**Background**

Schools and clubs teach programming with the BBC micro:bit, but a card on a desk moves nothing. Teachers ask for a wheeled programmable robot kit, with arms and a head, that pupils of 12 and over build and then program. The drive should stay in sight, because lessons on gearing start there.

**Goals**

- Drive on desks and hard floors at 0.2 to 0.4 m/s, steer, reverse, and stay on its wheels in every start and stop.
- Notice an obstacle from 0.1 to 1 m ahead without touching it.
- Look alive while driving: arms swing by at least 45 degrees, the head by at least 60 degrees in all.
- Survive a pupil holding a wheel or an arm with the power on.
- Run for 100 hours of lessons.

**Constraints**

- 20,000 kits a year.
- Factory cost up to €35 with the card, for a shop price near €90.
- At most 210 mm long, 155 mm wide and 180 mm high in any pose, to fit the school's storage trays; at most 400 g with cells.
- Supply: 3 V from ordinary AA cells (14.5 x 50.5 mm at most), changed without a tool.
- The card is 51.6 x 42 x 1.6 mm with a 40-way edge at 1.27 mm pitch. It is programmed in place through its micro-USB socket (plug body up to 10.6 x 8.5 mm).
- Add-ons fit the hobby standard: 3.1 mm holes on a 5 mm grid.
- Built with small screwdrivers and at most one key; no soldering by the buyer.
- Indoor use. Edges within reach to suit EN 71-1.

The maker is an educational toy firm with machining, sheet-metal, moulding and prototype printing shops. It buys castings, stampings, springs, wire parts, fasteners, motors and assembled circuit boards from the trade.

The designer's answer:

## What the robot has to bear

At the 400 g limit the robot weighs 4 N. Driving is easy: gaining 0.3 m/s in 0.4 s takes 0.4 kg x 0.8 m/s² = 0.3 N. The hard case is a pupil's hand on a wheel, because the gears then carry the motor's full stall torque. That case sizes the drive.

## Decisions

**1. Two driven wheels in front, one trailing caster.** The wheels are 55 mm across on a 113 mm track, and the robot steers by their difference in speed. A steered axle needs a steering motor and a differential, and cannot turn on the spot. Four driven wheels would scrub in a turn: on a 90 mm wheelbase, 0.8 x 4 N x 45 mm = 144 N mm, which asks 144 / 113 x 27.5 = 35 N mm of each side, two thirds of a motor's running torque. The caster's swivel stands 90.5 mm behind the axle on an outrigger moulded with the deck.

**2. Motors lengthwise, side by side.** Two 130-size brushed motors are the cheap choice at 3 V. Placed crosswise end to end they take 2 x 37.4 = 75 mm, more than the 69 mm deck. Lengthwise, their axes are 16.2 mm apart, and a crown gear turns each drive through the right angle.

**3. A ratio of 114.75 to 1.** An 8-tooth pinion on a 34-tooth crown is followed by three 12:36 stages, all module 0.5.
- Speed: 12,300 / 114.75 = 107 rpm free, or 0.31 m/s, and about 0.25 m/s at running torque. One stage fewer would give 0.9 m/s.
- Running torque: 0.7 N mm x 114.75 x 0.65 = 52 N mm a wheel. Speeding up takes about 4 N mm and lifting an arm about 5.
- Stall: 3.5 N mm gives 260 N mm, or 260 / 9 = 29 N on a tooth of the last gear. That gear is 5 mm wide; the stage before it carries about 10 N on 2.2 mm.
- Shaft: a 3 mm steel hexagon in brass eyelets. Half the weight, 2 N, acts 32 mm outside the outer eyelet: 64 N mm / 2.8 mm³ = 23 MPa. A held wheel twists it harder: 260 N mm / 5.1 mm³ = 51 MPa of shear, under a quarter of this drawn steel's yield in shear.

Plain eyelets in grease cost far less than ball bearings; their wear under the hexagon's corners is still to be measured.

**4. The wheels move the arms, and an arm moves the head.** Three servos would serve better, since the figure could then gesture while standing, but they and their drivers would take a large share of the €35. Instead an eccentric on each axle lifts a push rod by 9 mm.
- At both ends of its stroke the rod's hinge is 8.5 mm ahead of the shoulder, so the arm swings 2 x atan(4.5 / 8.5) = 56 degrees.
- The rod only stands on the eccentric. A closed crank would drag a lifted arm back down; here the rod just leaves the eccentric.
- The arm returns by its weight. At 107 rpm that takes 0.0045 x 11.2² = 0.56 m/s² at the hinge. An arm 70 mm long falls like a weight two thirds of the way out, which gives 9.8 x 8.5 / 47 = 1.8 m/s² there, less friction. The left arm must also turn the head back: with the head's inertia this has yet to be worked out, and the forearm made heavier if it lags.
- A lever on the left shoulder moves a ball 12.5 mm below the axis, in a fork on the neck 7.5 mm away: 38 degrees to each side. The fork grips the neck by a sprung pad, which lets go if the head is held.

**5. The cells are a drawer.** Ribs under the board tray end 0.6 mm above the two-cell holder, so the cells cannot lift out. The holder slides on ribs of the deck, is held by one catch and pulls 65 mm out at the rear.

**6. Ultrasound, not infrared.** Infrared depends on the obstacle's colour and on sunlight. Two 16 mm transducers at 40 kHz stand side by side in front. Stopping takes 0.31 x 0.4 / 2 = 62 mm, and a level claw reaches up to 20 mm past the sensor, so the software has to react at well over 80 mm.

**7. Electronics that forgive.** One board carries two motor bridges, a small controller that commands them, a step-up to 3.3 V for the logic, the card's edge socket and the buzzer. The card only asks for speeds: whatever a pupil's program says, the controller ramps both motors, pauses before reversing and cuts off a stall. Each motor has a resettable fuse that holds 0.55 A and trips at 1.1 A. The battery plug is three ways wide and fits no other header.

## Materials and how each family is made

At 20,000 a year every plastic piece of our own is injection moulded, which sets 1 degree of draft on most walls, walls mostly of 1.2 to 2 mm, and parting lines chosen piece by piece.

| Pieces | Material | Reason |
|---|---|---|
| Deck, side frames, tray, head, arms, rods | ABS | tough, cheap, takes tapping screws |
| Gear case, motor band | clear PC | shows the gears |
| Board cover | smoked PC | lets the card's LEDs show |
| Drive wheels, eccentrics, motor pinions | PA6 | bears hexagon corners and press fits |
| Other gears, spacers, claws, arm roots, neck fork | acetal | slides and springs |
| Tyres | natural rubber, pressed and cured | grip |
| Output shafts | free-cutting steel, turned from hexagon bar, the outer end tapped M2 | no milling for the drive |
| Gear shafts, caster axle | steel wire, headed | cheapest round pins |
| Gear hubs | brass, turned and tapped | holds a grub screw |

The tabs that keep the tyres on are staggered, so the wheel moulds need no slides.

Bought: motors, card, cells, holder, switch, eyelets, screws, nuts, connectors, buzzer and transducers. The boards arrive soldered, the motors and the switch with their leads on.

## Leads

- Motor leads pass through slots at the deck's rear corners, climb inside the side frames and plug in from above.
- The holder's leads are pinched in a clip on the tray, with slack for the drawer.
- No lead enters an arm or the head.

## Building it

1. Stack both gear trains on the middle of the case and lock the hubs with grub screws (1.5 mm key) and thread locker. This is a dry patch already on the screws, since the liquid irritates skin and can crack the clear case.
2. Press on the pinions, lay in the motors, close the case and push on the band.
3. Screw gearbox, skirt and caster to the deck.
4. Build each side with its rod, arm and claw; add cross member, neck and fork to the left one.
5. Assemble tray, boards, cover and sensor.
6. Fit the left side, the tray and the plugs, then the chest plate and the right side.
7. Slip on the eccentrics and the wheels, drive a screw through each hub cap into the shaft's end (it bears the same dry patch), screw on the head and slide in the cells.

Service: the cells need no tool. Taking out the card means removing the right wheel and side, which is the price of a closed torso.

## Check against the brief

| Target | Verdict |
|---|---|
| 210 x 155 x 180 mm | Met: about 190 mm with an arm level and the caster askew, 138 mm over the hub caps, 156 mm to the top of the head |
| 400 g | Met by estimate, about 300 g; to be weighed |
| 0.2 to 0.4 m/s | Met by calculation with a full 3 V at the motors, 0.25 to 0.31. At running torque 0.2 takes (0.2 + 0.06) / 0.31 x 3 = 2.5 V there, which worn cells don't hold; to be tested on cells that sag under load, and the ratio lowered if the robot is too slow |
| Steers and reverses | Met: each wheel has its own motor and bridge |
| Stays on its wheels | To be tested, also with the power switched off at speed. The caster lifts at an estimated 0.3 g of braking, which a pupil's own program could ask for. So the drive board's controller, not the card, ramps speed over 0.4 s and pauses before reversing: 0.31 / 0.4 = 0.8 m/s², or 0.08 g |
| Obstacle at 0.1 to 1 m | To be tested |
| Arms 45, head 60 degrees | Right arm met: 56. Left arm and head are drawn for 56, and 76 less about 3 of play, but not yet shown to fall back in time at full speed |
| Held wheel | To be tested. Two stalled motors draw about 1.1 A each, right at the fuses' trip point and below it on worn cells, so the drive board's controller also senses each motor's current and cuts off a stall. Its limit has to be set by the running current, which is still to be measured |
| Held arm | A lifted arm is free. One held down takes 260 / 4.5 = 58 N from its rod at mid-stroke and more near the top. The rod and its shoulder screw have to be worked out for this, and the current cut-off set to spare them; then to be tested |
| 100 hours | To be tested, motor brushes and the output shafts' eyelets first |
| Cells without a tool | No tool: met; the catch's pull, about 18 N, to be tested. The holder's beds are drawn 14.3 mm wide, so one whose beds take 14.5 mm cells must be bought and drawn |
| Card programmed in place | The cover ends 0.4 mm past the USB mouth; to be tested with thick plugs |
| 3.1 mm holes, 5 mm grid | Met on the side frames |
| Screwdrivers and one key, no soldering | No soldering: met, as motors and switch come with their leads on. Tools: to be tested on the small press fits, which are the pinions, eyelets, motor band, caster wheels, arm roots with their lever and collar, and the face's pegs. A drive wheel pressed on would take an estimated 120 N by hand, hard for a pupil; so it slips on and is held by a screw in the shaft's end, which costs a tapped hole |
| Drive in sight | Met, from below and behind |
| EN 71-1 | To be tested; the claws' edges are rounded, and as a child can fall on the antenna, it is no thin rod but a rounded stub, 7 mm thick, that ends below the crown of the head |
| €35 | Not costed, which has to be done before the moulds are ordered. Two motors in all, plain eyelets and moulded gears serve it; 36 moulds, the drive board's controller and the shafts' tapped ends work against it |

design.py (build123d, millimetres) builds the pieces and their assembly, and ends with product, the parts list, where each made piece names the folder of its shop programs. Its other words: bodies: what moves as one, the first standing still; joins: how the copies of a body hold; joints: a tree, each at 0 in the pose drawn; holds_by: the pair that keeps a setting, or hand, or load; flexible: thin and springy; stops: copies that meet at the end of a range; loops: pins that close a linkage; couples: gears, screws, belts and cables; followers: pushed along until they touch; rolls: how it runs on the floor; cables: drawn only; order: each copy with the way it comes from, and how far; show: about six seconds of the product at work; along: threaded on before the wire is fixed; pushed: stays until it is moved on; limbs: a latch, tab or flap that bends as part of its piece; yearly: how many are made in a year; spec: the ratings, loads, sizes and flows of such a product; drives: what moves each axis; tools: tool points with their payload; tolerances: datums, sizes and fits that matter, by piece. Part 1 of 4:

FILE: design.py
"""Wheeled microcomputer robot kit. +x is its rear, -y its left side, z = 0 the floor."""
import functools
import math

from build123d import *


# Mouldings
DRAFT, FINE_DRAFT, SHUT_DRAFT = 1, 0.6, 3.5  # the last where the mould's halves shut on each other
WALL, THIN_WALL = 1.6, 1.2
PRESS, AXLE_PRESS, EYELET_PRESS = 0.05, 0.04, 0.03  # interference of push fits, on the diameter
PLAY, CLOSE_PLAY, HEX_PLAY = 0.2, 0.1, 0.06  # of what turns or slips together, of what locates, and of what a hexagon drives
LEAD_IN, INNER_RADIUS = 0.3, 0.4
HOBBY_HOLE = 3.1  # hobby standard: 3.1 mm holes on a 5 mm grid
SCREW, SCREW_PILOT, SCREW_CLEAR = 2.9, 2.3, 3.2  # ST2.9 tapping screws
PC_PILOT = 2.5  # their pilot in polycarbonate, which cracks round a tighter one
SMALL_SCREW, SMALL_PILOT, SMALL_CLEAR = 2.2, 1.7, 2.4  # ST2.2 tapping screws
END_SCREW, END_PILOT, END_CLEAR = 1.7, 1.3, 1.9  # 1.7 mm tapping screws in the ends of the spindles
SHORT_SCREW, LONG_SCREW, CORNER_SCREW, END_SCREW_L, END_PILOT_L, FORK_SCREW_L = 9.5, 16, 19, 6, 5.2, 5
BOSS_D, PEG_D = 6, 2.5

# Axes
AXLE_X, AXLE_Z, TYRE_Y, TYRE_CORD = 1.5, 27.5, 56.5, 4
MIDDLE = 20  # of deck and torso
SHOULDER_X, SHOULDER_Z = 10, 106.5
SWIVEL_X, TRAIL, CASTER_Z, CASTER_TYRE_Y = 92, 15, 17.5, 9
THROW, ROD_REACH = 4.5, SHOULDER_X - AXLE_X  # each rod stands over the axle
SWING = math.degrees(math.atan(THROW / ROD_REACH))  # of an arm, to each side of its middle
ARM_CRANK = math.hypot(THROW, ROD_REACH)
LEVER_Y, LEVER_DROP = 7.5, 12.5  # place and radius of the ball that swings the neck
HEAD_TURN = math.degrees(math.atan(LEVER_DROP * THROW / ARM_CRANK / LEVER_Y))
CLAW_ROLLS = (-29, 20)  # set by hand

# Deck: z from its top
DECK_Z, DECK_L, DECK_W, DECK_CORNER, DECK_RIM = 45, 81, 69, 5, 8
DECK_FRONT, DECK_REAR = MIDDLE - DECK_L / 2, MIDDLE + DECK_L / 2
DECK_WALL, DECK_BORDER, DECK_FLOOR, DECK_UNDER, DECK_SEAM = 2, 4.5, -1, -3, -2
DECK_LUG = (13, 17, 23.5, 25.5, 2.8)  # y of the four corners of a front lug, and its drop
OUTRIGGER_ROOT, OUTRIGGER_W, OUTRIGGER_TOP, OUTRIGGER_UNDER = 55, 24, 2.2, -4
SWIVEL_BOSS, SWIVEL_BORE = 9.4, 4.75
TOW_EYE_X, TOW_EYE_W = 98.5, 6
FIN = ((73, -1.5), (87.7, -1.5), (87.5, 2), (84, 6.3, 1.5))
LEAD_SLOT_X, LEAD_SLOT_Y, LEAD_SLOT = 51.5, 20.5, (14, 3.4)
DECK_HOLES = ((42, 20), (-10, 10))
FRAME_FEET, FRAME_SCREW_Y, FOOT_SEAT = (-12, 15), 29.5, (9, 4, 1.2)  # each foot slides into a seat from the side
SKIRT_SCREW_X, SKIRT_SCREW_Y = -15.8, 21.3

# Skirt: x across, y up from its top edge, z forward from its face
SKIRT_Z, SKIRT_W, SKIRT_H, SKIRT_DEPTH, SKIRT_SEAM = 34, 48, 23, 7.2, -3.1
SKIRT_KNEE, SKIRT_CHIN = (-17.5, 8), (1.5, 2)  # where its face falls back, how far, and the radii at both ends
SKIRT_SLOT_X, SKIRT_SLOT_Y, SKIRT_SLOT = 18.4, -9.6, (12.4, 2.8)
SKIRT_HOLE_X, SKIRT_HOLE_Y = 5, -4.7
SKIRT_PANEL, PANEL_DEPTH = ((16.5, -24), (9.3, -10.2, 2)), 0.4
SKIRT_STEP_Y, LOBE_DEPTH, LOBE_R, SKIRT_BLOCK = -15, 5.3, 2.2, 4.8

# Side frame: x from the torso's middle, y up from the deck, z outward from its face
FRAME_Y, FRAME_WALL, FRAME_RIM, FRAME_HOOD = DECK_W / 2, 1.8, 4.5, 6.7
FRAME_END, FRAME_WAIST, FRAME_FOOT, FRAME_TOP = 35, 25, 9.6, 81.4
FRAME_HIP, FRAME_BELLY, FRAME_BROW, FRAME_CREST = 18.5, 24, 68, 10
FRAME_KNEE, FRAME_LEAN, FRAME_HOOD_Y = 69.5, 43, 55
FRAME_ROW, HOLE_COLLAR = 6.5, 5.2  # lowest row of holes, and the collars behind them
FRAME_HOLES = ((30, 0), (20, 10), (10, 20), (30, 20), (10, 30), (30, 30), (30, 40), (25, 55))
MID_WINDOW = ((1.5, 14), (6.5, 17), (6.5, 54.5), (3, 56.5))
SIDE_WINDOW = ((16, 23), (24, 27), (24, 54.5), (16, 58.5))
BAND_Y, BAND_H, BAND_DEPTH = 41.5, 20, 0.5
POST_U, POST_H, STOP_PEG_D = 10, 6.8, 4.3
SHOULDER_BOSS, SHOULDER_BORE, SHOULDER_BOSS_L = 8, 4.6, 7
TIE_Z, TIE_SEAT, TIE_Y = 118.3, -1, 25.5  # the screw into the cross member
GUIDE_Y, GUIDE_H, GUIDE_W, GUIDE_GAP, GUIDE_FIN = 6.3, 6.4, 5.8, 5.8, 21.5
TIE_PEG_U, TIE_PEG_D, TIE_PEG_L, TIE_SOCKET_L = 14, 3, 2.1, 2.65  # behind that screw a peg of the cross member keeps the neck upright
WING_LEDGE, WING_LEDGE_H = ((29, 66.8), (32.6, 63.8), (33.8, 56.5), (32.2, 56.5), (31.4, 62.8), (28.4, 65.6)), 8.5  # under the tip of its wing
LEDGE_ROOT = (30.2, 67.9)  # where that ledge runs into the rim
FRAME_BOSS_H, FRAME_PILOT_L = 8.5, 7.4
FRAME_SHUT = -0.6  # where the mould's halves meet in the holes

# Cross member: x from the torso's middle, z from the axis of its screws
CROSS_T, CROSS_FRONT, CROSS_BACK, CROSS_W = 2, 1.5, 17, 51
CROSS_WING = (30.3, 27.5, -6.3)  # tip of a wing
CROSS_FENCE_X, CROSS_FENCE, CROSS_BOSS_Y, CROSS_PILOT_L = 6.2, ((22.5, 0), (22.3, 5.2), (12, 5.2), (11, 6.2)), 15.6, 8.7
NECK_BOSS, NECK_BORE, NECK_BOSS_FOOT = 8.2, 5.8, 106
NECK_STOP, NECK_STOP_R, NECK_STOP_T = HEAD_TURN + 2, 9.5, 2.4  # to each side, two ribs stop a lug under the neck's disc
SWITCH_X, SWITCH_SCREW_Y, SWITCH_TRAVEL, SWITCH_EAR = 31.3, 7.5, 3, 2
SWITCH_BODY, SWITCH_LEVER = (5.7, 11, 5), (3, 3, 9.3)
SHROUD_W, SHROUD_DROP = 13.6, 7.7

# Chest plate: y up its slope, z out of its plaque
CHEST_X, CHEST_Z, CHEST_TILT = -11, 111.6, 34
CHEST_W, CHEST_H, CHEST_CROWN, CHEST_EDGE, CHEST_SEAM = 55, 20, -0.5, -3.3, -5
PLAQUE, PLAQUE_PANEL, CHEST_PEG_Y = (34.6, 17.6), (27, 12), 5

# Neck and head: x and y from the neck's axis
DISC_Z, DISC_D, DISC_T, DISC_HOLE, DISC_HOLE_R = 125, 28, 1.7, 1.8, 10
DISC_HOLE_ANGLES, DISC_NOTCH = (45, 90, 135, 180, 225, 270, 315), (23, 24)
NECK_POST, NECK_TOP, NECK_SHAFT, NECK_FOOT, NECK_KEY_D, NECK_PILOT_L = 6, 141, 5.6, 93, 4.4, 15
NECK_LUG, NECK_LUG_ANGLE = (3, 3, 2.2), 67.5
FORK_HUB, FORK_REACH, FORK_T, FORK_PRONG, FORK_GAP, BALL_D = 8, 11.5, 3, 3.5, 4.7, 4.2
FORK_Z, FORK_H, FORK_BORE = NECK_FOOT + PLAY, NECK_BOSS_FOOT - NECK_FOOT - 3 * PLAY, NECK_KEY_D + CLOSE_PLAY
# A sprung pad of the fork lies on the neck's flat. It lets go at about 20 N mm if the head is held or twisted, and drops back in
CLUTCH_ROOT, CLUTCH_W, CLUTCH_SLIT, CLUTCH_PAD, CLUTCH_GRIP = 3.5, 3, 1.2, 2, 0.05
HEAD_Z, HEAD_SKIRT, FACE_X = 138.6, 3, -14.4  # crease of the shell, its drop below, the face's seam
HEAD_ROWS = ((0, 20, 21.6, 8.5), (4.5, 18.6, 21.1, 9), (9, 15.3, 19.6, 9), (13, 10.4, 16.7, 8), (15.4, 5.4, 12.8, 7), (16.6, -1, 8, 5))  # z, rear, half width, corner
HEAD_TAPER = 3  # the sides close in toward the rear
WELL_D, WELL_L, SOCKET_DEPTH = 6.6, 14, 4
ANTENNA_X, ANTENNA_Y, ANTENNA_TOP, ANTENNA_D = 10.5, -11.1, 155, (7, 6.4)  # a thick stub that ends below the head's crown
FACE_W, FACE_BOTTOM, FACE_TOP, FACE_CHIN_R, FACE_BROW_R = 43.8, -6.3, 16.9, 7.4, 14
FACE_ROWS = ((0, 0, 0, 0), (1.8, 0.15, 0.15, 0.25), (3.7, 0.8, 0.9, 1.6), (5.2, 2.1, 2.4, 4.4), (6, 4.2, 4.8, 8))  # z, and how far side, chin and brow fall back
EYE_Y, EYE_Z, EYE_D, EYE_BORE, EYE_H = 10.1, 5.2, 8, 5, 1.6
CHEEK_Y, CHEEK_PEG, CHEEK_PEG_L = 17.3, 3.2, 5.3
TONGUE_Y, TONGUE_W, TONGUE_T, TONGUE_END, TONGUE_EYE = -2.7, 10.4, 1.9, FACE_X - 5, 6.4

# Arm: about the shoulder, hanging at the foot of its swing; z outward from its web
ARM_Y, ARM_T, ARM_W, ARM_RING = 44.6, 5.8, 10.6, 18
ARM_ROOT_X, ELBOW, ELBOW_R, WRIST_X = -1.2, (-10, -29.3), 13.5, -39.5
ARM_HUB, ARM_HUB_TOP, ARM_EYE, ARM_STOP_ANGLE, ARM_STOP_W = 6.6, 8.4, 6.4, 85, 4.4  # the lug meets its peg before the rod's foot reaches the guide
ARM_HOLES, ARM_STUDS = ((-3, -7), (-4.3, -11.6)), ((-8.3, -15.8), (-5.6, -16.6), (-2.9, -17.4))
WRIST_D, WRIST_L, STEM_D, STEM_L = 5.6, 10, 3, 8.5
WRIST_RING, WRIST_WINDOW = 2.5, (2.2, 4.3)
ROOT_D, ROOT_FLAT, ROOT_CAP, ROOT_GRIP = 4.5, 1.8, 8.5, 6.5
LEVER_HUB, LEVER_T, LEVER_NECK, LEVER_WELL = 7.4, 2.4, 2.6, 5
LEVER_RISE, LEVER_BOSS, LEVER_BOSS_L = 15, 5.6, 6.5
ROD_GAP, ROD_T, ROD_W, ROD_EYE, ROD_SLIDE = 0.5, 5, 4.4, 5.4, (44, 5.4)
SHOE_L, SHOE_H, SHOE_T, SHOE_R, SHOE_FOOT = 16.4, 7, 8, 4.4, (6.6, 1.2)  # the rod flares to a foot so wide and high
STEP_D, STEP_THREAD, STEP_THREAD_L = 3.4, 2.3, 4.8
CLAW_T, CLAW_EDGE, CLAW_BEND, CLAW_ROOT, KNUCKLE, THUMB_X = 2.2, 0.5, 2, 4.4, 7.3, -6.3
FINGER_W, FINGER_Y, FINGER_TIP, THUMB_TIP, TIP_T = 4.8, 5.2, 23.5, 20.8, 1.8
HEEL_W, PALM_CROTCH, PALM_WINDOW = 13, 5.6, (3.9, 5, 1)  # the window's end, width and corner
BARREL_D, BARREL_L, CLAW_COLLAR, CLAW_NECK = 3.6, 8.4, 5.2, 3.8
# A sprung prong of the claw's stem snaps into the wrist's window; the slope of its barb stays pressed on the ring and draws the collar tight
PRONG_T, PRONG_W, PRONG_SLIT, PRONG_ROOT, PRONG_BARB, PRONG_GRIP = 1.1, 1.8, 0.7, -7.4, 0.5, 0.2

# Wheels: z outward from the tyre's middle
WHEEL_TABS, TAB_T, RIM_SEAT, TYRE_STRETCH = 6, 1.2, 1.4, 0.4  # the tyres are drawn unstretched
WHEEL_TAB_W, WHEEL_CROWN, CAP_D, CAP_TIP = 8.5, 7.2, 26, 12.5
WHEEL_HUB, WHEEL_GRIP, CAP_PEG_R, CAP_PEG_ANGLE, CAP_SOCKET = 7, 7, 10, 45, 6.5
CAP_PEG, CAP_PEG_L, CAP_SLIT, CAP_BARB, CAP_BARB_L = (3, 1.6), 7.2, 0.9, 0.45, 1.4  # split, barbed pegs
CAM_D, CAM_Y, CAM_T, CAM_GRIP, CAM_SLEEVE, CAM_SLEEVE_Y = 15, 35.6, 7.8, 9, 5.8, 26.8  # it slips on, between the gear case's boss and the wheel's hub
CASTER_TAB_W, CASTER_CROWN, CASTER_DIMPLE, CASTER_HUB = 4.4, 7.4, 5.5, 6
CASTER_AXLE_D, CASTER_AXLE_L, CASTER_KNURL, CASTER_THREAD = 3, 26, 6.5, 2.3  # the axle is knurled so far from each end
CASTER_SEAM, CASTER_TOP, CASTER_TUBE, CASTER_POST, CASTER_SPIGOT = 33.5, 37, 11, 7, 4.6
CASTER_TONGUE = (-10.5, 13, 7)  # middle, length and width of the slotted tongue

# Gearbox: x from the axle, y up from it, z outward from the middle
MODULE, PRESSURE_ANGLE, BACKLASH, ROOT_RADIUS = 0.5, 20, 0.05, 0.15
MOTOR_TEETH, CROWN_TEETH, PINION_TEETH, GEAR_TEETH = 8, 34, 12, 36
PINION_SHIFT, MOTOR_SHIFT, MOTOR_PINION_TIP, MOTOR_PINION_BORE = 0.35, 0.45, 5.3, 1.94
PINION_BORE_BAND = [-0.04, 0.025]  # the bore's grip alone carries the motor's torque, also when the nylon has swollen
GEAR_SHAFT_X = MODULE * (PINION_TEETH + GEAR_TEETH) / 2
STAGE = GEAR_TEETH / PINION_TEETH
RATIO = CROWN_TEETH / MOTOR_TEETH * STAGE ** 3
HEX, HEX_L, SHAFT_FROM = 3, 51, 1.2  # output shafts: 3 mm hexagon, 104 mm from tip to tip; while a wheel's screw is driven, the middle wall backs its shaft
WHEEL_SCREW, WHEEL_SCREW_CLEAR, WHEEL_TAP_L, WHEEL_SCREW_WAY = 2, 2.2, 4.5, 4.6  # an M2 screw in the shaft's end holds the wheel; its head passes through the hub cap
GEAR_SHAFT_D, GEAR_SHAFT_L, GEAR_BORE = 3.5, 24, 3.6
GEAR_FACE, FINAL_FACE, GEAR_DISH, STEPPED_L, MOTOR_PINION_L = 2.2, 5, 13.5, 7.5, 4.5  # the last stage bears a held wheel: 29 N on a tooth
CROWN_Y, FIRST_GEAR_Y, SECOND_GEAR_Y, FINAL_GEAR_Y = 3.35, 7, 11, 13.5  # the mesh thrusts the crown against its eyelet, 0.05 away
HUB_Y = FIRST_GEAR_Y + STEPPED_L + CLOSE_PLAY + THIN_WALL
CROWN_D, CROWN_RING, CROWN_TOOTH = 18.5, 16.1, (2, 3.1, 0.9, 0.26)  # tooth: root, tip, and its width at both
SPACER_D, SPACER_L, SPACER_FLAT = 5.2, 3.5, 2.3  # the flat sinks the gate clear of the crown
HUB_AF, HUB_BORE, HUB_L, GRUB_Z, GRUB_D, GRUB_L = 10, 3.5, 6.3, 3.7, 3, 3
EYELET_D, EYELET_BORE, EYELET_FLANGE, EYELET_L, EYELET_T = 4.2, 3.55, 5.6, 1.9, 0.3
CASE_FRONT, CASE_H, CASE_INNER, CASE_OUTER, CASE_MID_T, CASE_MID_BOSS = -14.5, 27, 22.5, 24, 2, 3
CASE_POSTS, CASE_JOINT, CASE_BOSS, CASE_BOSS_TOP = ((-11, -10), (22, -10), (22, 10), (-11, 10)), 15, 7, 26.5
CASE_LUG_X, CASE_LUG_Y, CASE_LUG_H, CASE_RIB_X = -3, 27, 8, 16.5
CRADLE_END, BULKHEAD, TAB_W, BARB = 38.5, 1.4, 7, 0.7
MOTOR_X, MOTOR_Y, MOTOR_PLAY, NOSE_PLAY = 26.5, 8.1, 0.1, 0.03
MOTOR_D, MOTOR_FLATS, MOTOR_CAN, MOTOR_CAP, MOTOR_BOSS = 20.1, 15.1, 20, 5, 6.1  # 130-size motor
MOTOR_SHAFT, MOTOR_NOSE, MOTOR_TAIL, TERMINAL_R = 2, 9, 28.4, 7.6
MOTOR_RPM, MOTOR_RUNNING, MOTOR_STALL, GEAR_EFFICIENCY = 12300, 0.0007, 0.0035, 0.65
BAND_X, BAND_L, BAND_REACH, BAND_WEB, BAND_GRIP = CRADLE_END, 6, 12.5, 1, 0.04  # the jaws are tight on the cans; the web passes freely between them

# Cell holder: two AA cells (IEC LR6). It is a drawer between deck and tray, and pulls straight out at the rear
HOLDER_X, HOLDER_Y, HOLDER_Z = 22, -8.5, 51  # it passes over the outrigger's fin
HOLDER_L, HOLDER_W, HOLDER_H, HOLDER_WALL, HOLDER_SIDE, HOLDER_GAP = 57.5, 32, 15.5, 1.3, 7.5, 41.5  # low side walls leave a gap for fingers
CELL_D, CELL_L, CELL_Y, CONTACT_T, HOLDER_LIP, RIVET_RECESS = 14.3, 50.3, 7.5, 0.5, 0.4, (9, 0.4)
HOLDER_PLAY, HOLDER_DRAW = 0.15, 65
BEARER_Y, BEARER_X, BEARER_TIES = 10, (-3, 27.5, 37), (12, 20)  # two ribs of the deck carry it: their front, and the top and foot of their ramps
RAIL_FRONTS, RAIL_REAR, RAIL_FLARE, RAIL_H, RAIL_T = (2.5, 10), 22, (6.5, 2.2), 3, 1.7  # two more guide it, flared at the rear
KEEPER_GAP, KEEPER_STOP = 0.6, 3  # two ribs of the tray keep it down, and stop it at the front
CATCH_W, CATCH_T, CATCH_H, CATCH_BARB, CATCH_LEAD, CATCH_CORE = 8, 2.4, 2, 0.7, 20, 3  # a catch in the gap: about 10 N to push past, 18 N to pull out

# Tray, boards and cover
TRAY_Z, TRAY_FRONT, TRAY_REAR, TRAY_W, TRAY_UP, TRAY_DOWN = DECK_Z + FRAME_ROW + 20, -27.4, 56, 54, 4.5, 3.5
TRAY_BAR_W, TRAY_PEG_U, GRIP_RIBS, GRIP_PITCH = 59.4, 30, 8, 3.2
BOARD_T, BOARD_Z, BOARD_FRONT = 1.6, TRAY_Z + TRAY_UP, -26.5
BOARD_TOP = BOARD_Z + BOARD_T
COVER_POSTS = ((-10.4, -20.8), (-10.4, 20.8), (52.7, -23.7))
SPARE_HOLES, PORT = ((52.7, -18.6), (52.7, 20.4)), (54.5, -11.5)  # the mouth of an angled 1 x 4 socket for add-ons, 2.54 mm pitch
CARD_POSTS = ((36, -21.5), (36, 21.5))  # they rise through the board and back the microcontroller under its buttons
COVER_FRONT, COVER_STEP, COVER_HIGH, COVER_LOW, COVER_T = -28.6, (14.5, 18), 12.6, 10.3, 1.5
COVER_REAR, COVER_LUG_Y = 51.2, -12  # it ends at the mouth of the USB socket, clear of a micro-B plug's 10.6 x 8.5 body
LENS_D, LENS_H, LED_PITCH, LED_ROWS = 2.8, 0.6, 4, 5
BIT_X, BIT_Z, BIT_SIZE, BIT_BUTTON = 28.5, 83.5, (42, 51.6), (2, 20)  # BBC micro:bit
EDGE_X, EDGE_SIZE, EDGE_DEPTH, EDGE_WAYS = 8.5, (10, 54, 10.4), 6, 40  # its surface-mount edge socket, 1.27 mm pitch
EDGE_TAIL, EDGE_PEG, EDGE_PEG_Y = (2, 0.4, 0.2), 2, 22
PIN_PITCH, PIN, PIN_HOLE = 2.54, 0.64, 1
PLUGS = {"left motor": (-7, -5), "right motor": (-3, 22.3), "switch": (-2.5, -22.2), "battery": (-5.5, -13.6)}
WAYS = {**dict.fromkeys(PLUGS, 2), "battery": 3}  # the battery's plug is wider, with a blank middle way, and fits no other header
HEADER_W, HEADER_H, PLUG_W, PLUG_SEAT = 4.4, 7, 2.8, 2.5
PLUG_H = {name: 16.5 if "motor" in name else 8 for name in PLUGS}  # the motors' plugs stand out of the cover, the others end under it
BUZZER, BUZZER_D, BUZZER_H, BUZZER_PINS = (-5, 12.3), 12, 7.5, 6.5
SENSOR_X, SENSOR_Z, SENSOR_SIZE = -32, 69.5, (54, 30)
SENSOR_SCREW_Y, SENSOR_SCREW_Z, SENSOR_PINS_Y, SENSOR_PINS_BASE = 14.2, 58.6, 21, 2.5
SOCKET_L, SOCKET_TAIL, SENSOR_PINS_Z = 8.5, 1.5, BOARD_TOP + 1.5 * PIN_PITCH  # the upper row of an angled 2 x 4 socket, 2.54 mm pitch
SENSOR_SCREW, SENSOR_SCREW_L, NUT_AF, NUT_H = 3, 14, 5.5, 2.4
BRACKET_T, LEG_W, LEG_DEPTH, LEG_FOOT = 2, 8.6, 5, 53
BRACKET_Z, BRACKET_FRONT, BRACKET_W, BRACKET_ARM = TRAY_Z - WALL / 2, -24.8, 48.8, 6.4  # its plate lies in the tray's hollow, on the cover's screws
CAN_Y, CAN_Z, CAN_D, CAN_L, CAN_PINS = 9.7, 70.2, 16, 12, 10
LEAD_D, CLIP_X = 1.3, 38.5


def level(z):
    return Plane.XY.offset(z)


def polar(radius, angle):
    return radius * math.cos(math.radians(angle)), radius * math.sin(math.radians(angle))


def outline(*corners):
    """A flat face through corners (x, y) or (x, y, radius)."""
    clockwise = sum(a[0] * b[1] - a[1] * b[0] for a, b in zip(corners, corners[1:] + corners[:1])) < 0
    face = Face(Wire.make_polygon([c[:2] for c in (corners[::-1] if clockwise else corners)]))
    for x, y, *radius in corners:
        if radius:
            face = face.fillet_2d(radius[0], [face.vertices().sort_by_distance((x, y, 0))[0]])
    return face


def both_sides(*corners):
    return [*corners, *[(-x, *rest) for x, *rest in reversed(corners)]]


def both_flanks(*corners):
    return [*corners, *[(x, -y, *rest) for x, y, *rest in reversed(corners)]]


def pairs(x, y):
    return [(x, -y), (x, y)]


def drafted(plan, up=0, down=0, draft=DRAFT, mode=Mode.ADD):
    """Extrudes a sketch to one or both sides of its plane, narrowing away from it."""
    solids = []
    for face in plan.sketch.faces():
        for height in filter(None, (up, -down)):
            prism = Solid.extrude(face, (0, 0, height))
            sides = prism.faces().sort_by(Axis.Z)[1:-1]
            solids.append(prism.draft(sides, Plane(face.center(), z_dir=(0, 0, height)), draft))
    add(solids, mode=mode)


def bosses(places, d, root, tip, draft=DRAFT, mode=Mode.ADD):
    """Round bosses or cored holes along z that narrow from root to tip."""
    length = abs(tip - root)
    axes = [Plane((x, y, root), z_dir=(0, 0, tip - root)) for x, y in places]
    add([Solid.make_cone(d / 2, d / 2 - length * math.tan(math.radians(draft)), length, axis) for axis in axes], mode=mode)


def turned(profile, starts, way):
    return [Plane(start, z_dir=way) * Solid.revolve(Plane.XZ * outline(*profile), 360, Axis.Z) for start in starts]


def pegs(starts, way, d, length):
    """Straight pegs with a lead-in at the tip."""
    add(turned([(0, 0), (d / 2, 0), (d / 2, length - LEAD_IN), (d / 2 - LEAD_IN, length), (0, length)], starts, way))


def bore_profile(d, depth, draft=0):
    return [(0, 0), (d / 2 + LEAD_IN, 0), (d / 2, LEAD_IN), (d / 2 - (depth - LEAD_IN) * math.tan(math.radians(draft)), depth), (0, depth)]


def bores(mouths, way, d, depth, draft=0):
    """Holes with a lead-in at the mouth."""
    add(turned(bore_profile(d, depth, draft), mouths, way), mode=Mode.SUBTRACT)


def waisted(places, d, low, waist, high):
    """Long holes along z, made by two drafted pins that meet at the waist."""
    for end in (low, high):
        length = abs(end - waist)
        wide = d + 2 * (length - LEAD_IN) * math.tan(math.radians(FINE_DRAFT))
        bores([(*p, end) for p in places], (0, 0, waist - end), wide, length, FINE_DRAFT)


def fin(corners, y, thickness, root, turn=0, mode=Mode.ADD):
    """A rib of that side view (x, z), which thins away from z = root."""
    side = outline(*corners)
    plate = Solid.extrude(Plane.XZ.offset(-y - thickness / 2) * side, (0, -thickness, 0))
    add(plate.draft(plate.faces().filter_by(Axis.Y), Plane((0, y, root), z_dir=(0, 0, side.center().Y - root)), DRAFT), rotation=(0, 0, turn), mode=mode)


def holes(places, d, low, high):
    add([Solid.make_cylinder(d / 2, high - low, Plane((x, y, low))) for x, y in places], mode=Mode.SUBTRACT)


def keyed(d, angle=0):
    """Section of a spindle with one flat, which faces +y turned by angle."""
    with BuildSketch() as section:
        Circle(d / 2)
        with Locations(polar(ROOT_FLAT + (d - ROOT_D) / 2 + d / 2, 90 + angle)):
            Rectangle(d, d, rotation=angle, mode=Mode.SUBTRACT)
    return section.sketch


def socket(section, mouth, depth):
    """A straight seat of that section, from z = mouth on by depth, with a lead-in."""
    extrude(level(mouth) * section, depth, mode=Mode.SUBTRACT)
    rim = section.wire()
    wide = rim.scale(1 + 2 * LEAD_IN / section.bounding_box().size.X, about=(0, 0, 0))
    add(Solid.make_loft([level(mouth) * wide, level(mouth + math.copysign(LEAD_IN, depth)) * rim], ruled=True), mode=Mode.SUBTRACT)


def hexagon(across_flats):
    return outline(*[polar(across_flats / math.sqrt(3), 60 * k) for k in range(6)])


UP, DOWN, CENTRE = (0, 0, 1), (0, 0, -1), [(0, 0)]
ON_BASE = (Align.CENTER, Align.CENTER, Align.MIN)
HANGING = (Align.CENTER, Align.CENTER, Align.MAX)


# Chassis

def outrigger_plan(inset):
    return outline(*both_flanks((OUTRIGGER_ROOT - 2 * inset, OUTRIGGER_W / 2 - 0.6 * inset), (SWIVEL_X - 2.3 * inset, SWIVEL_BOSS / 2 - 0.1 - 0.55 * inset)))


HOLDER_FLOOR, HOLDER_FLANK = HOLDER_Z - DECK_Z, HOLDER_W / 2 + HOLDER_PLAY
CATCH_X, CATCH_Z = HOLDER_X - HOLDER_GAP / 2, HOLDER_FLOOR + HOLDER_SIDE + 0.5
CATCH_FRONT, CATCH_REAR = CATCH_X - 1, CATCH_X - 1 + CATCH_W


def beside_holder(side, *corners):
    """A face through corners (x, distance outward from the holder's flank) on one side of it."""
    return outline(*[(x, HOLDER_Y + side * (HOLDER_FLANK + out)) for x, out in corners])


def catch_way(mode):
    """The room under the catch's barb, and the window in the floor through which it is cored."""
    with BuildSketch(level(CATCH_Z)) as way:
        add(beside_holder(1, (CATCH_FRONT - PLAY, 0), (CATCH_REAR + PLAY, 0), (CATCH_REAR + PLAY, -CATCH_CORE), (CATCH_FRONT - PLAY, -CATCH_CORE)))
    drafted(way, down=CATCH_Z - DECK_UNDER, draft=-SHUT_DRAFT, mode=mode)


def holder_rails():
    """What carries, guides and catches the cell holder, standing on the deck's floor."""
    front, top, foot = BEARER_X
    for _, y in pairs(0, BEARER_Y):
        fin([(front - 0.2, DECK_FLOOR), (front, HOLDER_FLOOR), (top, HOLDER_FLOOR), (foot, DECK_FLOOR + 1.5), (foot + 0.1, DECK_FLOOR)], HOLDER_Y + y, WALL, DECK_FLOOR)
    with BuildSketch(level(DECK_FLOOR)) as ties:
        with Locations(*[(x, HOLDER_Y) for x in BEARER_TIES]):
            Rectangle(THIN_WALL, 2 * HOLDER_FLANK + RAIL_T)
    drafted(ties, HOLDER_FLOOR - DECK_FLOOR - 1)
    with BuildSketch(level(DECK_FLOOR)) as rails:
        lean, (run, flare) = (HOLDER_FLOOR - DECK_FLOOR) * math.tan(math.radians(DRAFT)), RAIL_FLARE
        for side, start in zip((-1, 1), RAIL_FRONTS):
            inner = [(start, -lean), (RAIL_REAR, -lean), (RAIL_REAR + run, flare)]
            add(beside_holder(side, *inner, *[(x, out + RAIL_T) for x, out in reversed(inner)]))
    drafted(rails, HOLDER_FLOOR - DECK_FLOOR + RAIL_H)
    with BuildSketch(level(CATCH_Z + CATCH_H)) as catch:
        reach = HOLDER_PLAY + CATCH_BARB
        crest, lead_in = CATCH_X + reach, reach / math.tan(math.radians(CATCH_LEAD))
        add(beside_holder(1, (CATCH_FRONT, CATCH_T), (CATCH_FRONT, 0), (CATCH_X, 0), (crest, -reach), (crest + 1, -reach), (crest + 1 + lead_in, 0), (CATCH_REAR, 0), (CATCH_REAR, CATCH_T)))
    drafted(catch, down=CATCH_Z + CATCH_H - DECK_FLOOR, draft=-SHUT_DRAFT)
    catch_way(Mode.SUBTRACT)


def make_deck():
    notch, lug_in, lug_out, lug_end, lug_drop = DECK_LUG
    seat_w, seat_l, seat_h = FOOT_SEAT
    frame_screws = [p for u in FRAME_FEET for p in pairs(MIDDLE + u, FRAME_SCREW_Y)]
    with BuildPart() as deck:
        with BuildSketch(level(DECK_SEAM)) as plan:
            with Locations((MIDDLE, 0)):
                RectangleRounded(DECK_L, DECK_W, DECK_CORNER)
        drafted(plan, -DECK_SEAM, DECK_RIM + lug_drop + DECK_SEAM)
        chamfer(deck.edges().group_by(Axis.Z)[-1], 0.5)
        with BuildSketch(level(-DECK_RIM - lug_drop)) as hollow:
            with Locations((MIDDLE, 0)):
                RectangleRounded(DECK_L - 2 * WALL, DECK_W - 2 * WALL, DECK_CORNER - WALL)
        drafted(hollow, DECK_RIM + lug_drop + DECK_UNDER, mode=Mode.SUBTRACT)
        fillet(deck.faces().filter_by(Plane.XY).sort_by(Axis.Z)[1].edges(), INNER_RADIUS)
        with BuildSketch(Plane.YZ.offset(DECK_FRONT - 1)) as below_rim:  # two lugs stay, down to the skirt
            add(outline(*both_sides((notch, -DECK_RIM), (lug_in, -DECK_RIM - lug_drop), (lug_out, -DECK_RIM - lug_drop), (lug_end, -DECK_RIM), (DECK_W, -DECK_RIM), (DECK_W, -2 * DECK_RIM))))
        extrude(below_rim.sketch, DECK_L, mode=Mode.SUBTRACT)
        with Locations((DECK_REAR, 0, -DECK_RIM)):
            Box(DECK_L, 2 * DECK_W, DECK_RIM, align=HANGING, mode=Mode.SUBTRACT)
        with BuildSketch() as recess:
            with Locations((MIDDLE, 0)):
                RectangleRounded(DECK_L - 2 * DECK_BORDER, DECK_W - 2 * DECK_BORDER, 2)
            with Locations(*pairs(SKIRT_SCREW_X, SKIRT_SCREW_Y)):
                Circle(2.5)
        extrude(recess.sketch, DECK_FLOOR, mode=Mode.SUBTRACT)
        with BuildSketch(level(DECK_FLOOR)) as pads:
            with Locations(*[(x, math.copysign(DECK_W / 2 - DECK_BORDER, y)) for x, y in frame_screws]):
                Rectangle(seat_w, 2 * seat_l)
        extrude(pads.sketch, -DECK_FLOOR)
        with BuildSketch() as seats:
            inside, foot = FRAME_Y - FRAME_RIM - PLAY, BOSS_D / 2 + CLOSE_PLAY / 2
            cheek = ((foot, inside + PLAY - seat_l), (foot, inside - 1), (foot + 0.6, inside), (seat_w / 2, inside), (seat_w / 2, inside + PLAY - seat_l))
            add([outline(*[(x + way * u, math.copysign(v, y)) for u, v in cheek]) for x, y in frame_screws for way in (-1, 1)])
        drafted(seats, seat_h)

        with BuildSketch(level(DECK_SEAM)) as outrigger:
            add(outrigger_plan(0))
        drafted(outrigger, OUTRIGGER_TOP - DECK_SEAM, DECK_SEAM - OUTRIGGER_UNDER)
        with BuildSketch(level(OUTRIGGER_TOP)) as trough:
            add(outrigger_plan(DECK_WALL))
        drafted(trough, down=OUTRIGGER_TOP - DECK_FLOOR, mode=Mode.SUBTRACT)
        with BuildSketch(level(OUTRIGGER_UNDER)) as underside:
            add(outrigger_plan(DECK_WALL))
            split(bisect_by=Plane.YZ.offset(DECK_REAR + 0.5))
        drafted(underside, DECK_UNDER - OUTRIGGER_UNDER, mode=Mode.SUBTRACT)
        with BuildSketch(Plane.XZ) as ramp:
            add(outline((OUTRIGGER_ROOT - 1, 0.1), (OUTRIGGER_ROOT + 3, OUTRIGGER_TOP + 0.5), (OUTRIGGER_ROOT - 1, OUTRIGGER_TOP + 0.5)))
        extrude(ramp.sketch, OUTRIGGER_W, both=True, mode=Mode.SUBTRACT)
        for _, y in pairs(0, OUTRIGGER_W / 2 - 3.4):
            fin([(DECK_REAR - 1, -DECK_RIM), (DECK_REAR + 8, OUTRIGGER_UNDER), (DECK_REAR + 8, DECK_UNDER), (DECK_REAR - 1, DECK_UNDER)], y, THIN_WALL + 0.2, DECK_UNDER)
        with BuildSketch(level(DECK_SEAM)) as tail:
            with Locations((SWIVEL_X, 0)):
                Circle(SWIVEL_BOSS / 2)
        drafted(tail, OUTRIGGER_TOP - DECK_SEAM, DECK_SEAM - OUTRIGGER_UNDER)
        with BuildSketch(level(DECK_SEAM)) as eye:
            with Locations(((SWIVEL_X + TOW_EYE_X) / 2, 0)):
                SlotCenterToCenter(TOW_EYE_X - SWIVEL_X, TOW_EYE_W)
        drafted(eye, OUTRIGGER_TOP - DECK_SEAM - 0.7, DECK_SEAM - OUTRIGGER_UNDER - 0.5)
        fin(FIN, 0, WALL, DECK_FLOOR)
        waisted([(SWIVEL_X, 0)], SWIVEL_BORE, OUTRIGGER_UNDER, DECK_SEAM, OUTRIGGER_TOP)
        holes([(TOW_EYE_X, 0)], HOBBY_HOLE, -DECK_RIM, DECK_RIM)

        with BuildSketch(level(DECK_UNDER)) as fences:  # they locate the gear case
            with Locations(*[p for x in (CASE_FRONT + 3, MOTOR_X - 4) for p in pairs(AXLE_X + x, CASE_OUTER + 0.1 + THIN_WALL / 2)]):
                Rectangle(4, THIN_WALL)
        drafted(fences, down=1)
        holder_rails()
        holes([*frame_screws, *pairs(AXLE_X + CASE_LUG_X, CASE_LUG_Y)], SCREW_CLEAR, DECK_UNDER, 0)
        holes(pairs(SKIRT_SCREW_X, SKIRT_SCREW_Y), SMALL_CLEAR, DECK_UNDER, 0)
        holes([*[p for x, y in DECK_HOLES for p in pairs(x, y)], (LEAD_SLOT_X, 0)], HOBBY_HOLE, DECK_UNDER, 0)
        with BuildSketch() as slots:
            with Locations(*pairs(LEAD_SLOT_X, LEAD_SLOT_Y)):
                SlotOverall(*LEAD_SLOT, rotation=90)
        extrude(slots.sketch, DECK_UNDER, mode=Mode.SUBTRACT)
    return deck.part


def skirt_body(inset, widest=SKIRT_SEAM):
    """The skirt's outside, or what lies inset from it; its walls are drafted from z = widest."""
    (knee_y, knee_r), (chin, chin_r) = SKIRT_KNEE, SKIRT_CHIN
    with BuildPart() as body:
        with BuildSketch(level(widest)) as plan:
            add(outline(*both_sides((SKIRT_W / 2 - inset, -SKIRT_H - 1), (SKIRT_W / 2 - inset, -inset))))
        drafted(plan, 1 - widest, SKIRT_DEPTH + widest)
        with BuildSketch(Plane.YZ) as side:
            add(outline((SKIRT_H, 0), (knee_y, 0, knee_r), (-SKIRT_H, -chin, chin_r), (-SKIRT_H, -2 * SKIRT_DEPTH), (SKIRT_H, -2 * SKIRT_DEPTH)))
            if inset:
                offset(amount=-inset)
        extrude(side.sketch, SKIRT_W, both=True, mode=Mode.INTERSECT)
        with BuildSketch(Plane.XZ) as across:
            add(outline(*both_sides((SKIRT_W / 2 - inset + 0.6, -2 * SKIRT_DEPTH), (SKIRT_W / 2 - inset - 0.12, 0.05 - inset, 2 - inset))))
        extrude(across.sketch, SKIRT_W, both=True, mode=Mode.INTERSECT)
    return body.part


SKIRT_BLOCK_TOP = DECK_Z + DECK_UNDER - SKIRT_Z
SKIRT_PILOTS = [(x, SKIRT_BLOCK_TOP, DECK_FRONT - SKIRT_SCREW_X) for x in (-SKIRT_SCREW_Y, SKIRT_SCREW_Y)]


def make_skirt():
    with BuildPart() as skirt:
        add(skirt_body(0))
        add(skirt_body(WALL, -SKIRT_DEPTH), mode=Mode.SUBTRACT)
        with BuildSketch(Plane.YZ) as lobes:  # below the step each side wall ends in a round lobe
            add(outline((1, 1), (-SKIRT_H, 1), (-SKIRT_H, -LOBE_DEPTH, LOBE_R), (SKIRT_STEP_Y - 0.8, -LOBE_DEPTH, LOBE_R), (SKIRT_STEP_Y + 0.8, -SKIRT_DEPTH, LOBE_R), (1, -SKIRT_DEPTH)))
        extrude(lobes.sketch, SKIRT_W, both=True, mode=Mode.INTERSECT)
        with BuildSketch(level(SKIRT_SEAM)) as blocks:  # they take the screws from the deck
            with Locations(*[(x, SKIRT_BLOCK_TOP / 2 - 0.5) for x, _, _ in SKIRT_PILOTS]):
                Rectangle(SKIRT_BLOCK, SKIRT_BLOCK_TOP + 1)
        drafted(blocks, SKIRT_BLOCK - SKIRT_DEPTH - SKIRT_SEAM, SKIRT_DEPTH + SKIRT_SEAM)
        bores(SKIRT_PILOTS, (0, -1, 0), SMALL_PILOT, SKIRT_BLOCK_TOP + 0.2)
        with BuildSketch() as panel:
            add(outline(*both_sides(*SKIRT_PANEL)))
        add(extrude(panel.sketch, SKIRT_SEAM + LEAD_IN, mode=Mode.PRIVATE) - skirt_body(PANEL_DEPTH), mode=Mode.SUBTRACT)
        with BuildSketch() as vents:
            with Locations((-SKIRT_SLOT_X, SKIRT_SLOT_Y), (SKIRT_SLOT_X, SKIRT_SLOT_Y)):
                SlotOverall(*SKIRT_SLOT, rotation=90)
            with Locations((-SKIRT_HOLE_X, SKIRT_HOLE_Y), (SKIRT_HOLE_X, SKIRT_HOLE_Y)):
                Circle(HOBBY_HOLE / 2)
        extrude(vents.sketch, -2 * WALL, mode=Mode.SUBTRACT)
    return skirt.part


# Torso

def on_frame(x, z):
    return x - MIDDLE, z - DECK_Z


def frame_plan():
    return outline(*both_sides((FRAME_END, -3), (FRAME_END, FRAME_FOOT, 5), (FRAME_WAIST, FRAME_FOOT, 1), (FRAME_WAIST, FRAME_HIP, 4),
                               (FRAME_END, FRAME_BELLY, 5), (FRAME_END, FRAME_BROW, 17), (FRAME_CREST, FRAME_TOP, 4)))


def frame_lean(inset):
    """Corners (y, z) of the frame's face, which leans in toward the neck, or of what lies inset from it."""
    knee = FRAME_KNEE - inset * math.tan(math.radians(FRAME_LEAN / 2))
    along, inward = polar(FRAME_TOP - FRAME_KNEE + 10, FRAME_LEAN)
    return [(-5, -inset), (knee, -inset, 10 - inset), (knee + along, -inset - inward)]


FRAME_DEEP = 20


def frame_back():
    """Corners (y, z) of the inner edge of the frame's rim."""
    _, (knee, low, _), top = frame_lean(FRAME_WALL)
    meets = knee + (FRAME_HOOD + low) / math.tan(math.radians(FRAME_LEAN))
    return [(-5, -FRAME_RIM), (FRAME_HOOD_Y - 3, -FRAME_RIM), (FRAME_HOOD_Y, -FRAME_HOOD), (meets, -FRAME_HOOD), top]


def frame_body(inset):
    """All that lies inset from the frame's face and outline."""
    with BuildPart() as body:
        with BuildSketch(level(-FRAME_DEEP)) as plan:
            add(frame_plan())
            offset(amount=FRAME_DEEP * math.tan(math.radians(DRAFT)) - inset, kind=Kind.INTERSECTION)
        drafted(plan, FRAME_DEEP + 1)
        with BuildSketch(Plane.YZ) as side:
            lean = frame_lean(inset)
            add(outline(*lean, (lean[-1][0], -FRAME_DEEP - 5), (-5, -FRAME_DEEP - 5)))
        extrude(side.sketch, FRAME_END + 5, both=True, mode=Mode.INTERSECT)
    return body.part


def chest_pegs():
    along, out = polar(1, 90 - CHEST_TILT), polar(1, 180 - CHEST_TILT)
    return [(CHEST_X + y * along[0] + CHEST_SEAM * out[0], CHEST_Z + y * along[1] + CHEST_SEAM * out[1]) for y in (-CHEST_PEG_Y, CHEST_PEG_Y)]


FRAME_PILOTS = [(u, 0, FRAME_SCREW_Y - FRAME_Y) for u in FRAME_FEET]
GUIDE = (AXLE_X - MIDDLE, GUIDE_Y)


def rod_way(mode):
    """The passage under the guide, and the window in the wall through which it is cored."""
    top = GUIDE_H / 2
    root = top + (FRAME_WALL + GUIDE_GAP) * math.tan(math.radians(SHUT_DRAFT))
    fin([(GUIDE_Y + y, z) for y, z in both_sides((root, -FRAME_WALL), (top, GUIDE_GAP))], -GUIDE[0], GUIDE_W + PLAY, -FRAME_WALL, 90, mode)

@functools.cache
def make_left_frame():
    shoulder, tie = on_frame(SHOULDER_X, SHOULDER_Z), on_frame(MIDDLE, TIE_Z)
    post, stop, tie_peg = (POST_U, shoulder[1]), (0, shoulder[1]), (TIE_PEG_U, tie[1])
    sockets = [on_frame(*p) for p in chest_pegs()]
    windows = [SIDE_WINDOW, [(-u, v) for u, v in SIDE_WINDOW]]
    with BuildPart() as frame:
        add(frame_body(0))
        with BuildSketch(Plane.YZ) as behind:
            back = frame_back()
            add(outline(*back, (back[-1][0], -FRAME_DEEP - 5), (-5, -FRAME_DEEP - 5)))
        extrude(behind.sketch, FRAME_END + 5, both=True, mode=Mode.SUBTRACT)
        add(frame_body(FRAME_WALL), mode=Mode.SUBTRACT)
        with BuildSketch(level(-1)) as ribs:
            add([outline(*corners) for corners in windows])
            offset(amount=THIN_WALL + 0.2)
            with Locations((0, WALL / 2 - 0.5)):
                Rectangle(2 * FRAME_END - 2, WALL + 1)
        drafted(ribs, down=FRAME_RIM - 1)
        with BuildSketch(level(-WALL)) as ledge:
            add(outline(*WING_LEDGE))
        drafted(ledge, down=WING_LEDGE_H - WALL)
        with BuildSketch(level(-WALL)) as ledge_root:
            add(outline(LEDGE_ROOT, WING_LEDGE[1], *WING_LEDGE[-2:]))
        drafted(ledge_root, down=FRAME_HOOD - WALL - PLAY, draft=2 * DRAFT)
        with BuildSketch() as steps:
            with Locations(*[(s * (FRAME_WAIST + 5), BAND_Y) for s in (-1, 1)]):
                Rectangle(14, BAND_H)
            with Locations(*[(s * (FRAME_WAIST + 7), FRAME_FOOT / 2) for s in (-1, 1)]):
                Rectangle(14.2, FRAME_FOOT + 1)
        extrude(steps.sketch, -BAND_DEPTH, mode=Mode.SUBTRACT)
        with BuildSketch(level(FRAME_SHUT)) as openings:
            add([outline(*[(u, v, INNER_RADIUS) for u, v in corners]) for corners in (*windows, both_sides(*MID_WINDOW))])
        drafted(openings, 1, FRAME_RIM, -DRAFT, Mode.SUBTRACT)

        with BuildSketch(level(0.1 - FRAME_WALL)) as feet:  # they take the screws from under the deck
            with Locations(*[(u, (FRAME_BOSS_H - 1) / 2) for u in FRAME_FEET]):
                Rectangle(BOSS_D, FRAME_BOSS_H + 1)
        drafted(feet, down=BOSS_D + 0.2)
        split(bisect_by=Plane.ZX)
        bores(FRAME_PILOTS, (0, 1, 0), SCREW_PILOT, FRAME_PILOT_L)

        with BuildSketch() as guide:
            with Locations(GUIDE):
                Rectangle(GUIDE_W + 2 * WALL, GUIDE_H)
        drafted(guide, GUIDE_GAP + WALL)
        fillet(frame.faces().sort_by(Axis.Z)[-1].edges().filter_by(Axis.Y), 1.5)
        with BuildSketch() as pad:
            with Locations((GUIDE[0] + GUIDE_FIN / 2, GUIDE_Y)):
                RectangleRounded(GUIDE_FIN, GUIDE_H - 0.8, 2.6)
        drafted(pad, 0.6, draft=20)
        fin([(GUIDE[0] + 3, 0), (GUIDE[0] + GUIDE_FIN - 1.5, 0), (GUIDE[0] + GUIDE_FIN - 1.5, 1.5), (GUIDE[0] + 10, GUIDE_GAP + 1.2, 3), (GUIDE[0] + 3, GUIDE_GAP + 1.2)], GUIDE_Y, WALL, 0)
        rod_way(Mode.SUBTRACT)

        bosses([shoulder], SHOULDER_BOSS, -1, SHOULDER_BOSS_L)
        bosses([shoulder], SHOULDER_BOSS, -1, -SHOULDER_BOSS_L)
        bosses([post], BOSS_D, -1, POST_H)
        bosses([stop], STOP_PEG_D, -1, POST_H)
        bosses([tie], BOSS_D + 0.4, -FRAME_RIM, TIE_SEAT)
        bosses([tie], BOSS_D + 0.4, -FRAME_RIM, TIE_Y - FRAME_Y)
        with BuildPart() as tie_socket:
            bosses([tie_peg], TIE_PEG_D + 2 * THIN_WALL, -FRAME_WALL, TIE_Y - FRAME_Y)
            add(frame_body(FRAME_WALL / 2), mode=Mode.INTERSECT)
        bores([(*tie_peg, TIE_Y - FRAME_Y)], UP, TIE_PEG_D, TIE_SOCKET_L)
        bosses(sockets, PEG_D + 2 * THIN_WALL, -FRAME_WALL + 0.3, -FRAME_HOOD)
        waisted([shoulder], SHOULDER_BORE, -SHOULDER_BOSS_L, FRAME_SHUT, SHOULDER_BOSS_L)
        bores([(*p, -FRAME_HOOD) for p in sockets], UP, PEG_D, FRAME_HOOD - FRAME_WALL - 0.7)
        waisted([tie], SCREW_CLEAR, TIE_Y - FRAME_Y, -FRAME_RIM, TIE_SEAT)
        waisted([post], HOBBY_HOLE, -FRAME_WALL, FRAME_SHUT, POST_H)
        bosses([stop], 2.2, POST_H, 0, FINE_DRAFT, Mode.SUBTRACT)
        grid = [(s * u, FRAME_ROW + v) for u, v in FRAME_HOLES for s in (-1, 1)]
        with BuildSketch(level(-FRAME_WALL)) as collars:  # those next to the rim run on into it
            for u, v in grid:
                if v != TRAY_Z - DECK_Z:
                    with Locations((u, v)):
                        Circle(HOLE_COLLAR / 2)
                        if abs(u) == TRAY_PEG_U:
                            Rectangle(FRAME_END - TRAY_PEG_U - 1, HOLE_COLLAR, align=(Align.MIN if u > 0 else Align.MAX, Align.CENTER))
            add(frame_plan(), mode=Mode.INTERSECT)
        drafted(collars, down=0.5, draft=20)
        holes([*grid, (POST_U, FRAME_ROW)], HOBBY_HOLE, -FRAME_WALL - 0.5, POST_H)
    return frame.part


def make_right_frame():
    return mirror(make_left_frame(), Plane.XY)


def cross_curve(rise):
    """Side view of the cross member's plate, from well ahead of its front to beyond the tips of its wings."""
    x, _, z = CROSS_WING
    return [(CROSS_FRONT - 20, rise), (CROSS_BACK + 4.5 + 0.36 * rise, rise, 11 + rise), (x + 2 + 0.65 * rise, z - 2.8 + 0.75 * rise)]


CROSS_PILOTS = [(0, y, 0) for y in (-TIE_Y, TIE_Y)]


def stop_ribs():
    """About the neck's axis: the corners of the two ribs, each flat against a flank of the lug at an end of its swing."""
    near, far = NECK_LUG[1] / 2, NECK_LUG[1] / 2 + NECK_STOP_T
    corners = ((0, near), (NECK_STOP_R, near), (NECK_STOP_R, far), (0, far))
    return [[tuple(Vector(x, side * y).rotate(Axis.Z, NECK_LUG_ANGLE + side * NECK_STOP))[:2] for x, y in corners] for side in (-1, 1)]


def stop_sector():
    rear, front = stop_ribs()
    return outline(*rear[:0:-1], polar(NECK_STOP_R, NECK_LUG_ANGLE), *front[1:])


def make_cross_member():
    tip_x, tip_y, _ = CROSS_WING
    neck, switch = (SHOULDER_X - MIDDLE, 0), SWITCH_X - MIDDLE
    with BuildPart() as cross:
        with BuildSketch(Plane.XZ) as side:
            add(outline(*cross_curve(0), *reversed(cross_curve(CROSS_T))))
        extrude(side.sketch, CROSS_W, both=True)
        with BuildSketch(level(-10)) as plan:
            add(outline(*both_flanks((CROSS_FRONT, CROSS_W / 2), (CROSS_BACK, CROSS_W / 2), (CROSS_BACK + 8, tip_y), (tip_x, tip_y), (tip_x, tip_y - 1.5), (CROSS_BACK, tip_y - 7, 8))))
        extrude(plan.sketch, 20, mode=Mode.INTERSECT)
        fin(both_sides(*CROSS_FENCE), -CROSS_FENCE_X, WALL, 0, 90)
        with BuildSketch() as tongue:
            with Locations(((neck[0] + CROSS_FENCE_X) / 2, 0)):
                Rectangle(CROSS_FENCE_X - neck[0], NECK_BOSS - 1)
            with Locations(neck):  # the floor between the neck's stops
                add(stop_sector())
        drafted(tongue, CROSS_T)
        with BuildSketch() as stops:
            with Locations(neck):
                add([outline(*corners) for corners in stop_ribs()])
        drafted(stops, DISC_Z - TIE_Z - 0.5, draft=FINE_DRAFT)
        with BuildSketch() as web:
            with Locations(((neck[0] + CROSS_FENCE_X) / 2, 0)):
                Rectangle(CROSS_FENCE_X - neck[0], WALL)
        drafted(web, DISC_Z - TIE_Z - 1, 4)
        bosses([neck], NECK_BOSS, 0, DISC_Z - TIE_Z)
        bosses([neck], NECK_BOSS, 0, NECK_BOSS_FOOT - TIE_Z)
        bores([(*neck, DISC_Z - TIE_Z)], DOWN, NECK_BORE, DISC_Z - NECK_BOSS_FOOT, FINE_DRAFT)
        with BuildSketch() as shroud:
            with Locations((switch + SWITCH_BODY[0] / 2 + 1.2, 0)):
                Rectangle(WALL, SHROUD_W)
        drafted(shroud, down=SHROUD_DROP)
        for x, y, z in CROSS_PILOTS:
            pegs([(x, math.copysign(CROSS_BOSS_Y, y), z)], (0, y, 0), BOSS_D, TIE_Y - CROSS_BOSS_Y)
            bores([(x, y, z)], (0, -y, 0), SCREW_PILOT, CROSS_PILOT_L)
            pegs([(TIE_PEG_U, y - math.copysign(TIE_PEG_D, y), z)], (0, y, 0), TIE_PEG_D - CLOSE_PLAY, TIE_PEG_D + TIE_PEG_L)
        with Locations((switch, 0, 0)):
            Box(SWITCH_LEVER[0] + 0.8, SWITCH_LEVER[1] + SWITCH_TRAVEL + 0.8, CROSS_T, align=ON_BASE, mode=Mode.SUBTRACT)
        holes(pairs(switch, SWITCH_SCREW_Y), 2.2, 0, CROSS_T)
    return cross.part


def chest_body(inset):
    with BuildPart() as body:
        with BuildSketch(level(CHEST_SEAM)) as plan:
            Rectangle(CHEST_W - 2 * inset, CHEST_H - 2 * inset)
        drafted(plan, -CHEST_SEAM)
        with BuildSketch(Plane.YZ) as side:
            with BuildLine():
                edge = CHEST_H / 2 + 0.2
                ThreePointArc((-edge, CHEST_EDGE - inset), (0, CHEST_CROWN - inset), (edge, CHEST_EDGE - inset))
                Polyline((edge, CHEST_EDGE - inset), (edge, 2 * CHEST_SEAM), (-edge, 2 * CHEST_SEAM), (-edge, CHEST_EDGE - inset))
            make_face()
        extrude(side.sketch, CHEST_W, both=True, mode=Mode.INTERSECT)
        with BuildSketch(level(CHEST_SEAM)) as plaque:
            RectangleRounded(PLAQUE[0] + 0.6 - 2 * inset, PLAQUE[1] + 0.6 - 2 * inset, 2 - inset)
        drafted(plaque, -CHEST_SEAM - inset, draft=3)
    return body.part


def make_chest_plate():
    with BuildPart() as chest:
        add(chest_body(0))
        add(chest_body(WALL), mode=Mode.SUBTRACT)
        Box(*PLAQUE_PANEL, 0.3, align=HANGING, mode=Mode.SUBTRACT)
        for side in (-1, 1):
            pegs([(side * (CHEST_W / 2 - WALL + 0.2), y, CHEST_SEAM) for y in (-CHEST_PEG_Y, CHEST_PEG_Y)], (side, 0, 0), PEG_D - PLAY, WALL + 3.8)
    return chest.part


def make_tray():
    middle, length = (TRAY_FRONT + TRAY_REAR) / 2, TRAY_REAR - TRAY_FRONT
    ears = [(MIDDLE + u, s) for u in (-TRAY_PEG_U, TRAY_PEG_U) for s in (-1, 1)]
    with BuildPart() as tray:
        with BuildSketch() as plan:
            with Locations((middle, 0)):
                RectangleRounded(length, TRAY_W, 2)
        drafted(plan, TRAY_UP, TRAY_DOWN)
        for z, depth in ((TRAY_UP, dict(down=TRAY_UP - WALL / 2)), (-TRAY_DOWN, dict(up=TRAY_DOWN - WALL / 2))):
            with BuildSketch(level(z)) as pocket:
                with Locations((middle, 0)):
                    RectangleRounded(length - 2 * WALL, TRAY_W - 2 * WALL, 1)
            drafted(pocket, **depth, mode=Mode.SUBTRACT)
        fillet([edge for floor in tray.faces().filter_by(Plane.XY).sort_by(Axis.Z)[1:3] for edge in floor.edges()], WALL / 2)
        with BuildSketch() as wings:
            with Locations(*pairs(TRAY_REAR - WALL / 2 - 0.1, (TRAY_BAR_W + TRAY_W - 3) / 4)):
                Rectangle(WALL, (TRAY_BAR_W - TRAY_W + 3) / 2)
        drafted(wings, TRAY_UP, TRAY_DOWN)
        with BuildSketch() as grip:
            with Locations((TRAY_REAR - 0.2, 0)), GridLocations(0, GRIP_PITCH, 1, GRIP_RIBS):
                Circle(1.1)
        drafted(grip, TRAY_UP - 2, TRAY_DOWN)
        reach = FRAME_Y - FRAME_WALL - TRAY_W / 2
        for x, side in ears:
            pegs([(x, side * (TRAY_W / 2 - 1), 0)], (0, side, 0), 4, reach + 1)
            pegs([(x, side * (TRAY_W / 2 + reach), 0)], (0, side, 0), HOBBY_HOLE - PLAY, FRAME_WALL - 0.2)
        stop, keeper = HOLDER_X - HOLDER_L / 2 - 0.1, HOLDER_Z - TRAY_Z + HOLDER_H + KEEPER_GAP
        for _, y in pairs(0, CELL_Y):
            fin([(stop - 6, 0), (stop - 2, keeper - KEEPER_STOP), (stop, keeper - KEEPER_STOP), (stop + 0.05, keeper), (TRAY_REAR - 5, keeper), (TRAY_REAR - 1, -TRAY_DOWN), (TRAY_REAR - 1, 0)], HOLDER_Y + y, THIN_WALL + 0.2, 0)
            with BuildSketch(Plane.YZ.offset(stop - 4)) as root, Locations((HOLDER_Y + y, -WALL / 2)):
                add(outline(*both_sides((THIN_WALL + PLAY, PLAY), (THIN_WALL + PLAY, 0), (THIN_WALL / 2, 0, WALL / 2 - CLOSE_PLAY), (THIN_WALL / 2, -WALL / 2))))
            extrude(root.sketch, TRAY_REAR - WALL / 2 - stop + 4)
        with BuildSketch() as clip:  # it pinches the holder's two leads, so that a pull ends here
            wall, slot = -TRAY_W / 2, LEAD_D - PRESS
            add(outline(*[(CLIP_X + x, wall - y) for x, y in ((LEAD_D, -0.5), (LEAD_D, slot), (-LEAD_D, slot), (-LEAD_D - 0.8, slot + 0.6), (-LEAD_D - 0.8, slot + THIN_WALL), (LEAD_D + WALL, slot + THIN_WALL), (LEAD_D + WALL, -0.5))]))
        drafted(clip, 2, 2)
        bosses(CARD_POSTS, BOSS_D - 1, 0, TRAY_UP)
        bosses(CARD_POSTS, SCREW_CLEAR - PLAY, TRAY_UP, BIT_Z - CLOSE_PLAY - TRAY_Z)
        bosses(CARD_POSTS, SCREW_CLEAR - 1, -WALL / 2, TRAY_UP - THIN_WALL, mode=Mode.SUBTRACT)
        bosses(COVER_POSTS, BOSS_D, 0, TRAY_UP)
        bosses(COVER_POSTS[2:], BOSS_D, 0, -TRAY_DOWN)
        waisted(COVER_POSTS[:2], SCREW_CLEAR, -WALL / 2, 0, TRAY_UP)
        waisted(COVER_POSTS[2:], SCREW_PILOT, -TRAY_DOWN, 0, TRAY_UP)
    return tray.part


BRACKET_BOSSES = [(SENSOR_X + BOARD_T, y, SENSOR_SCREW_Z - BRACKET_Z) for y in (-SENSOR_SCREW_Y, SENSOR_SCREW_Y)]
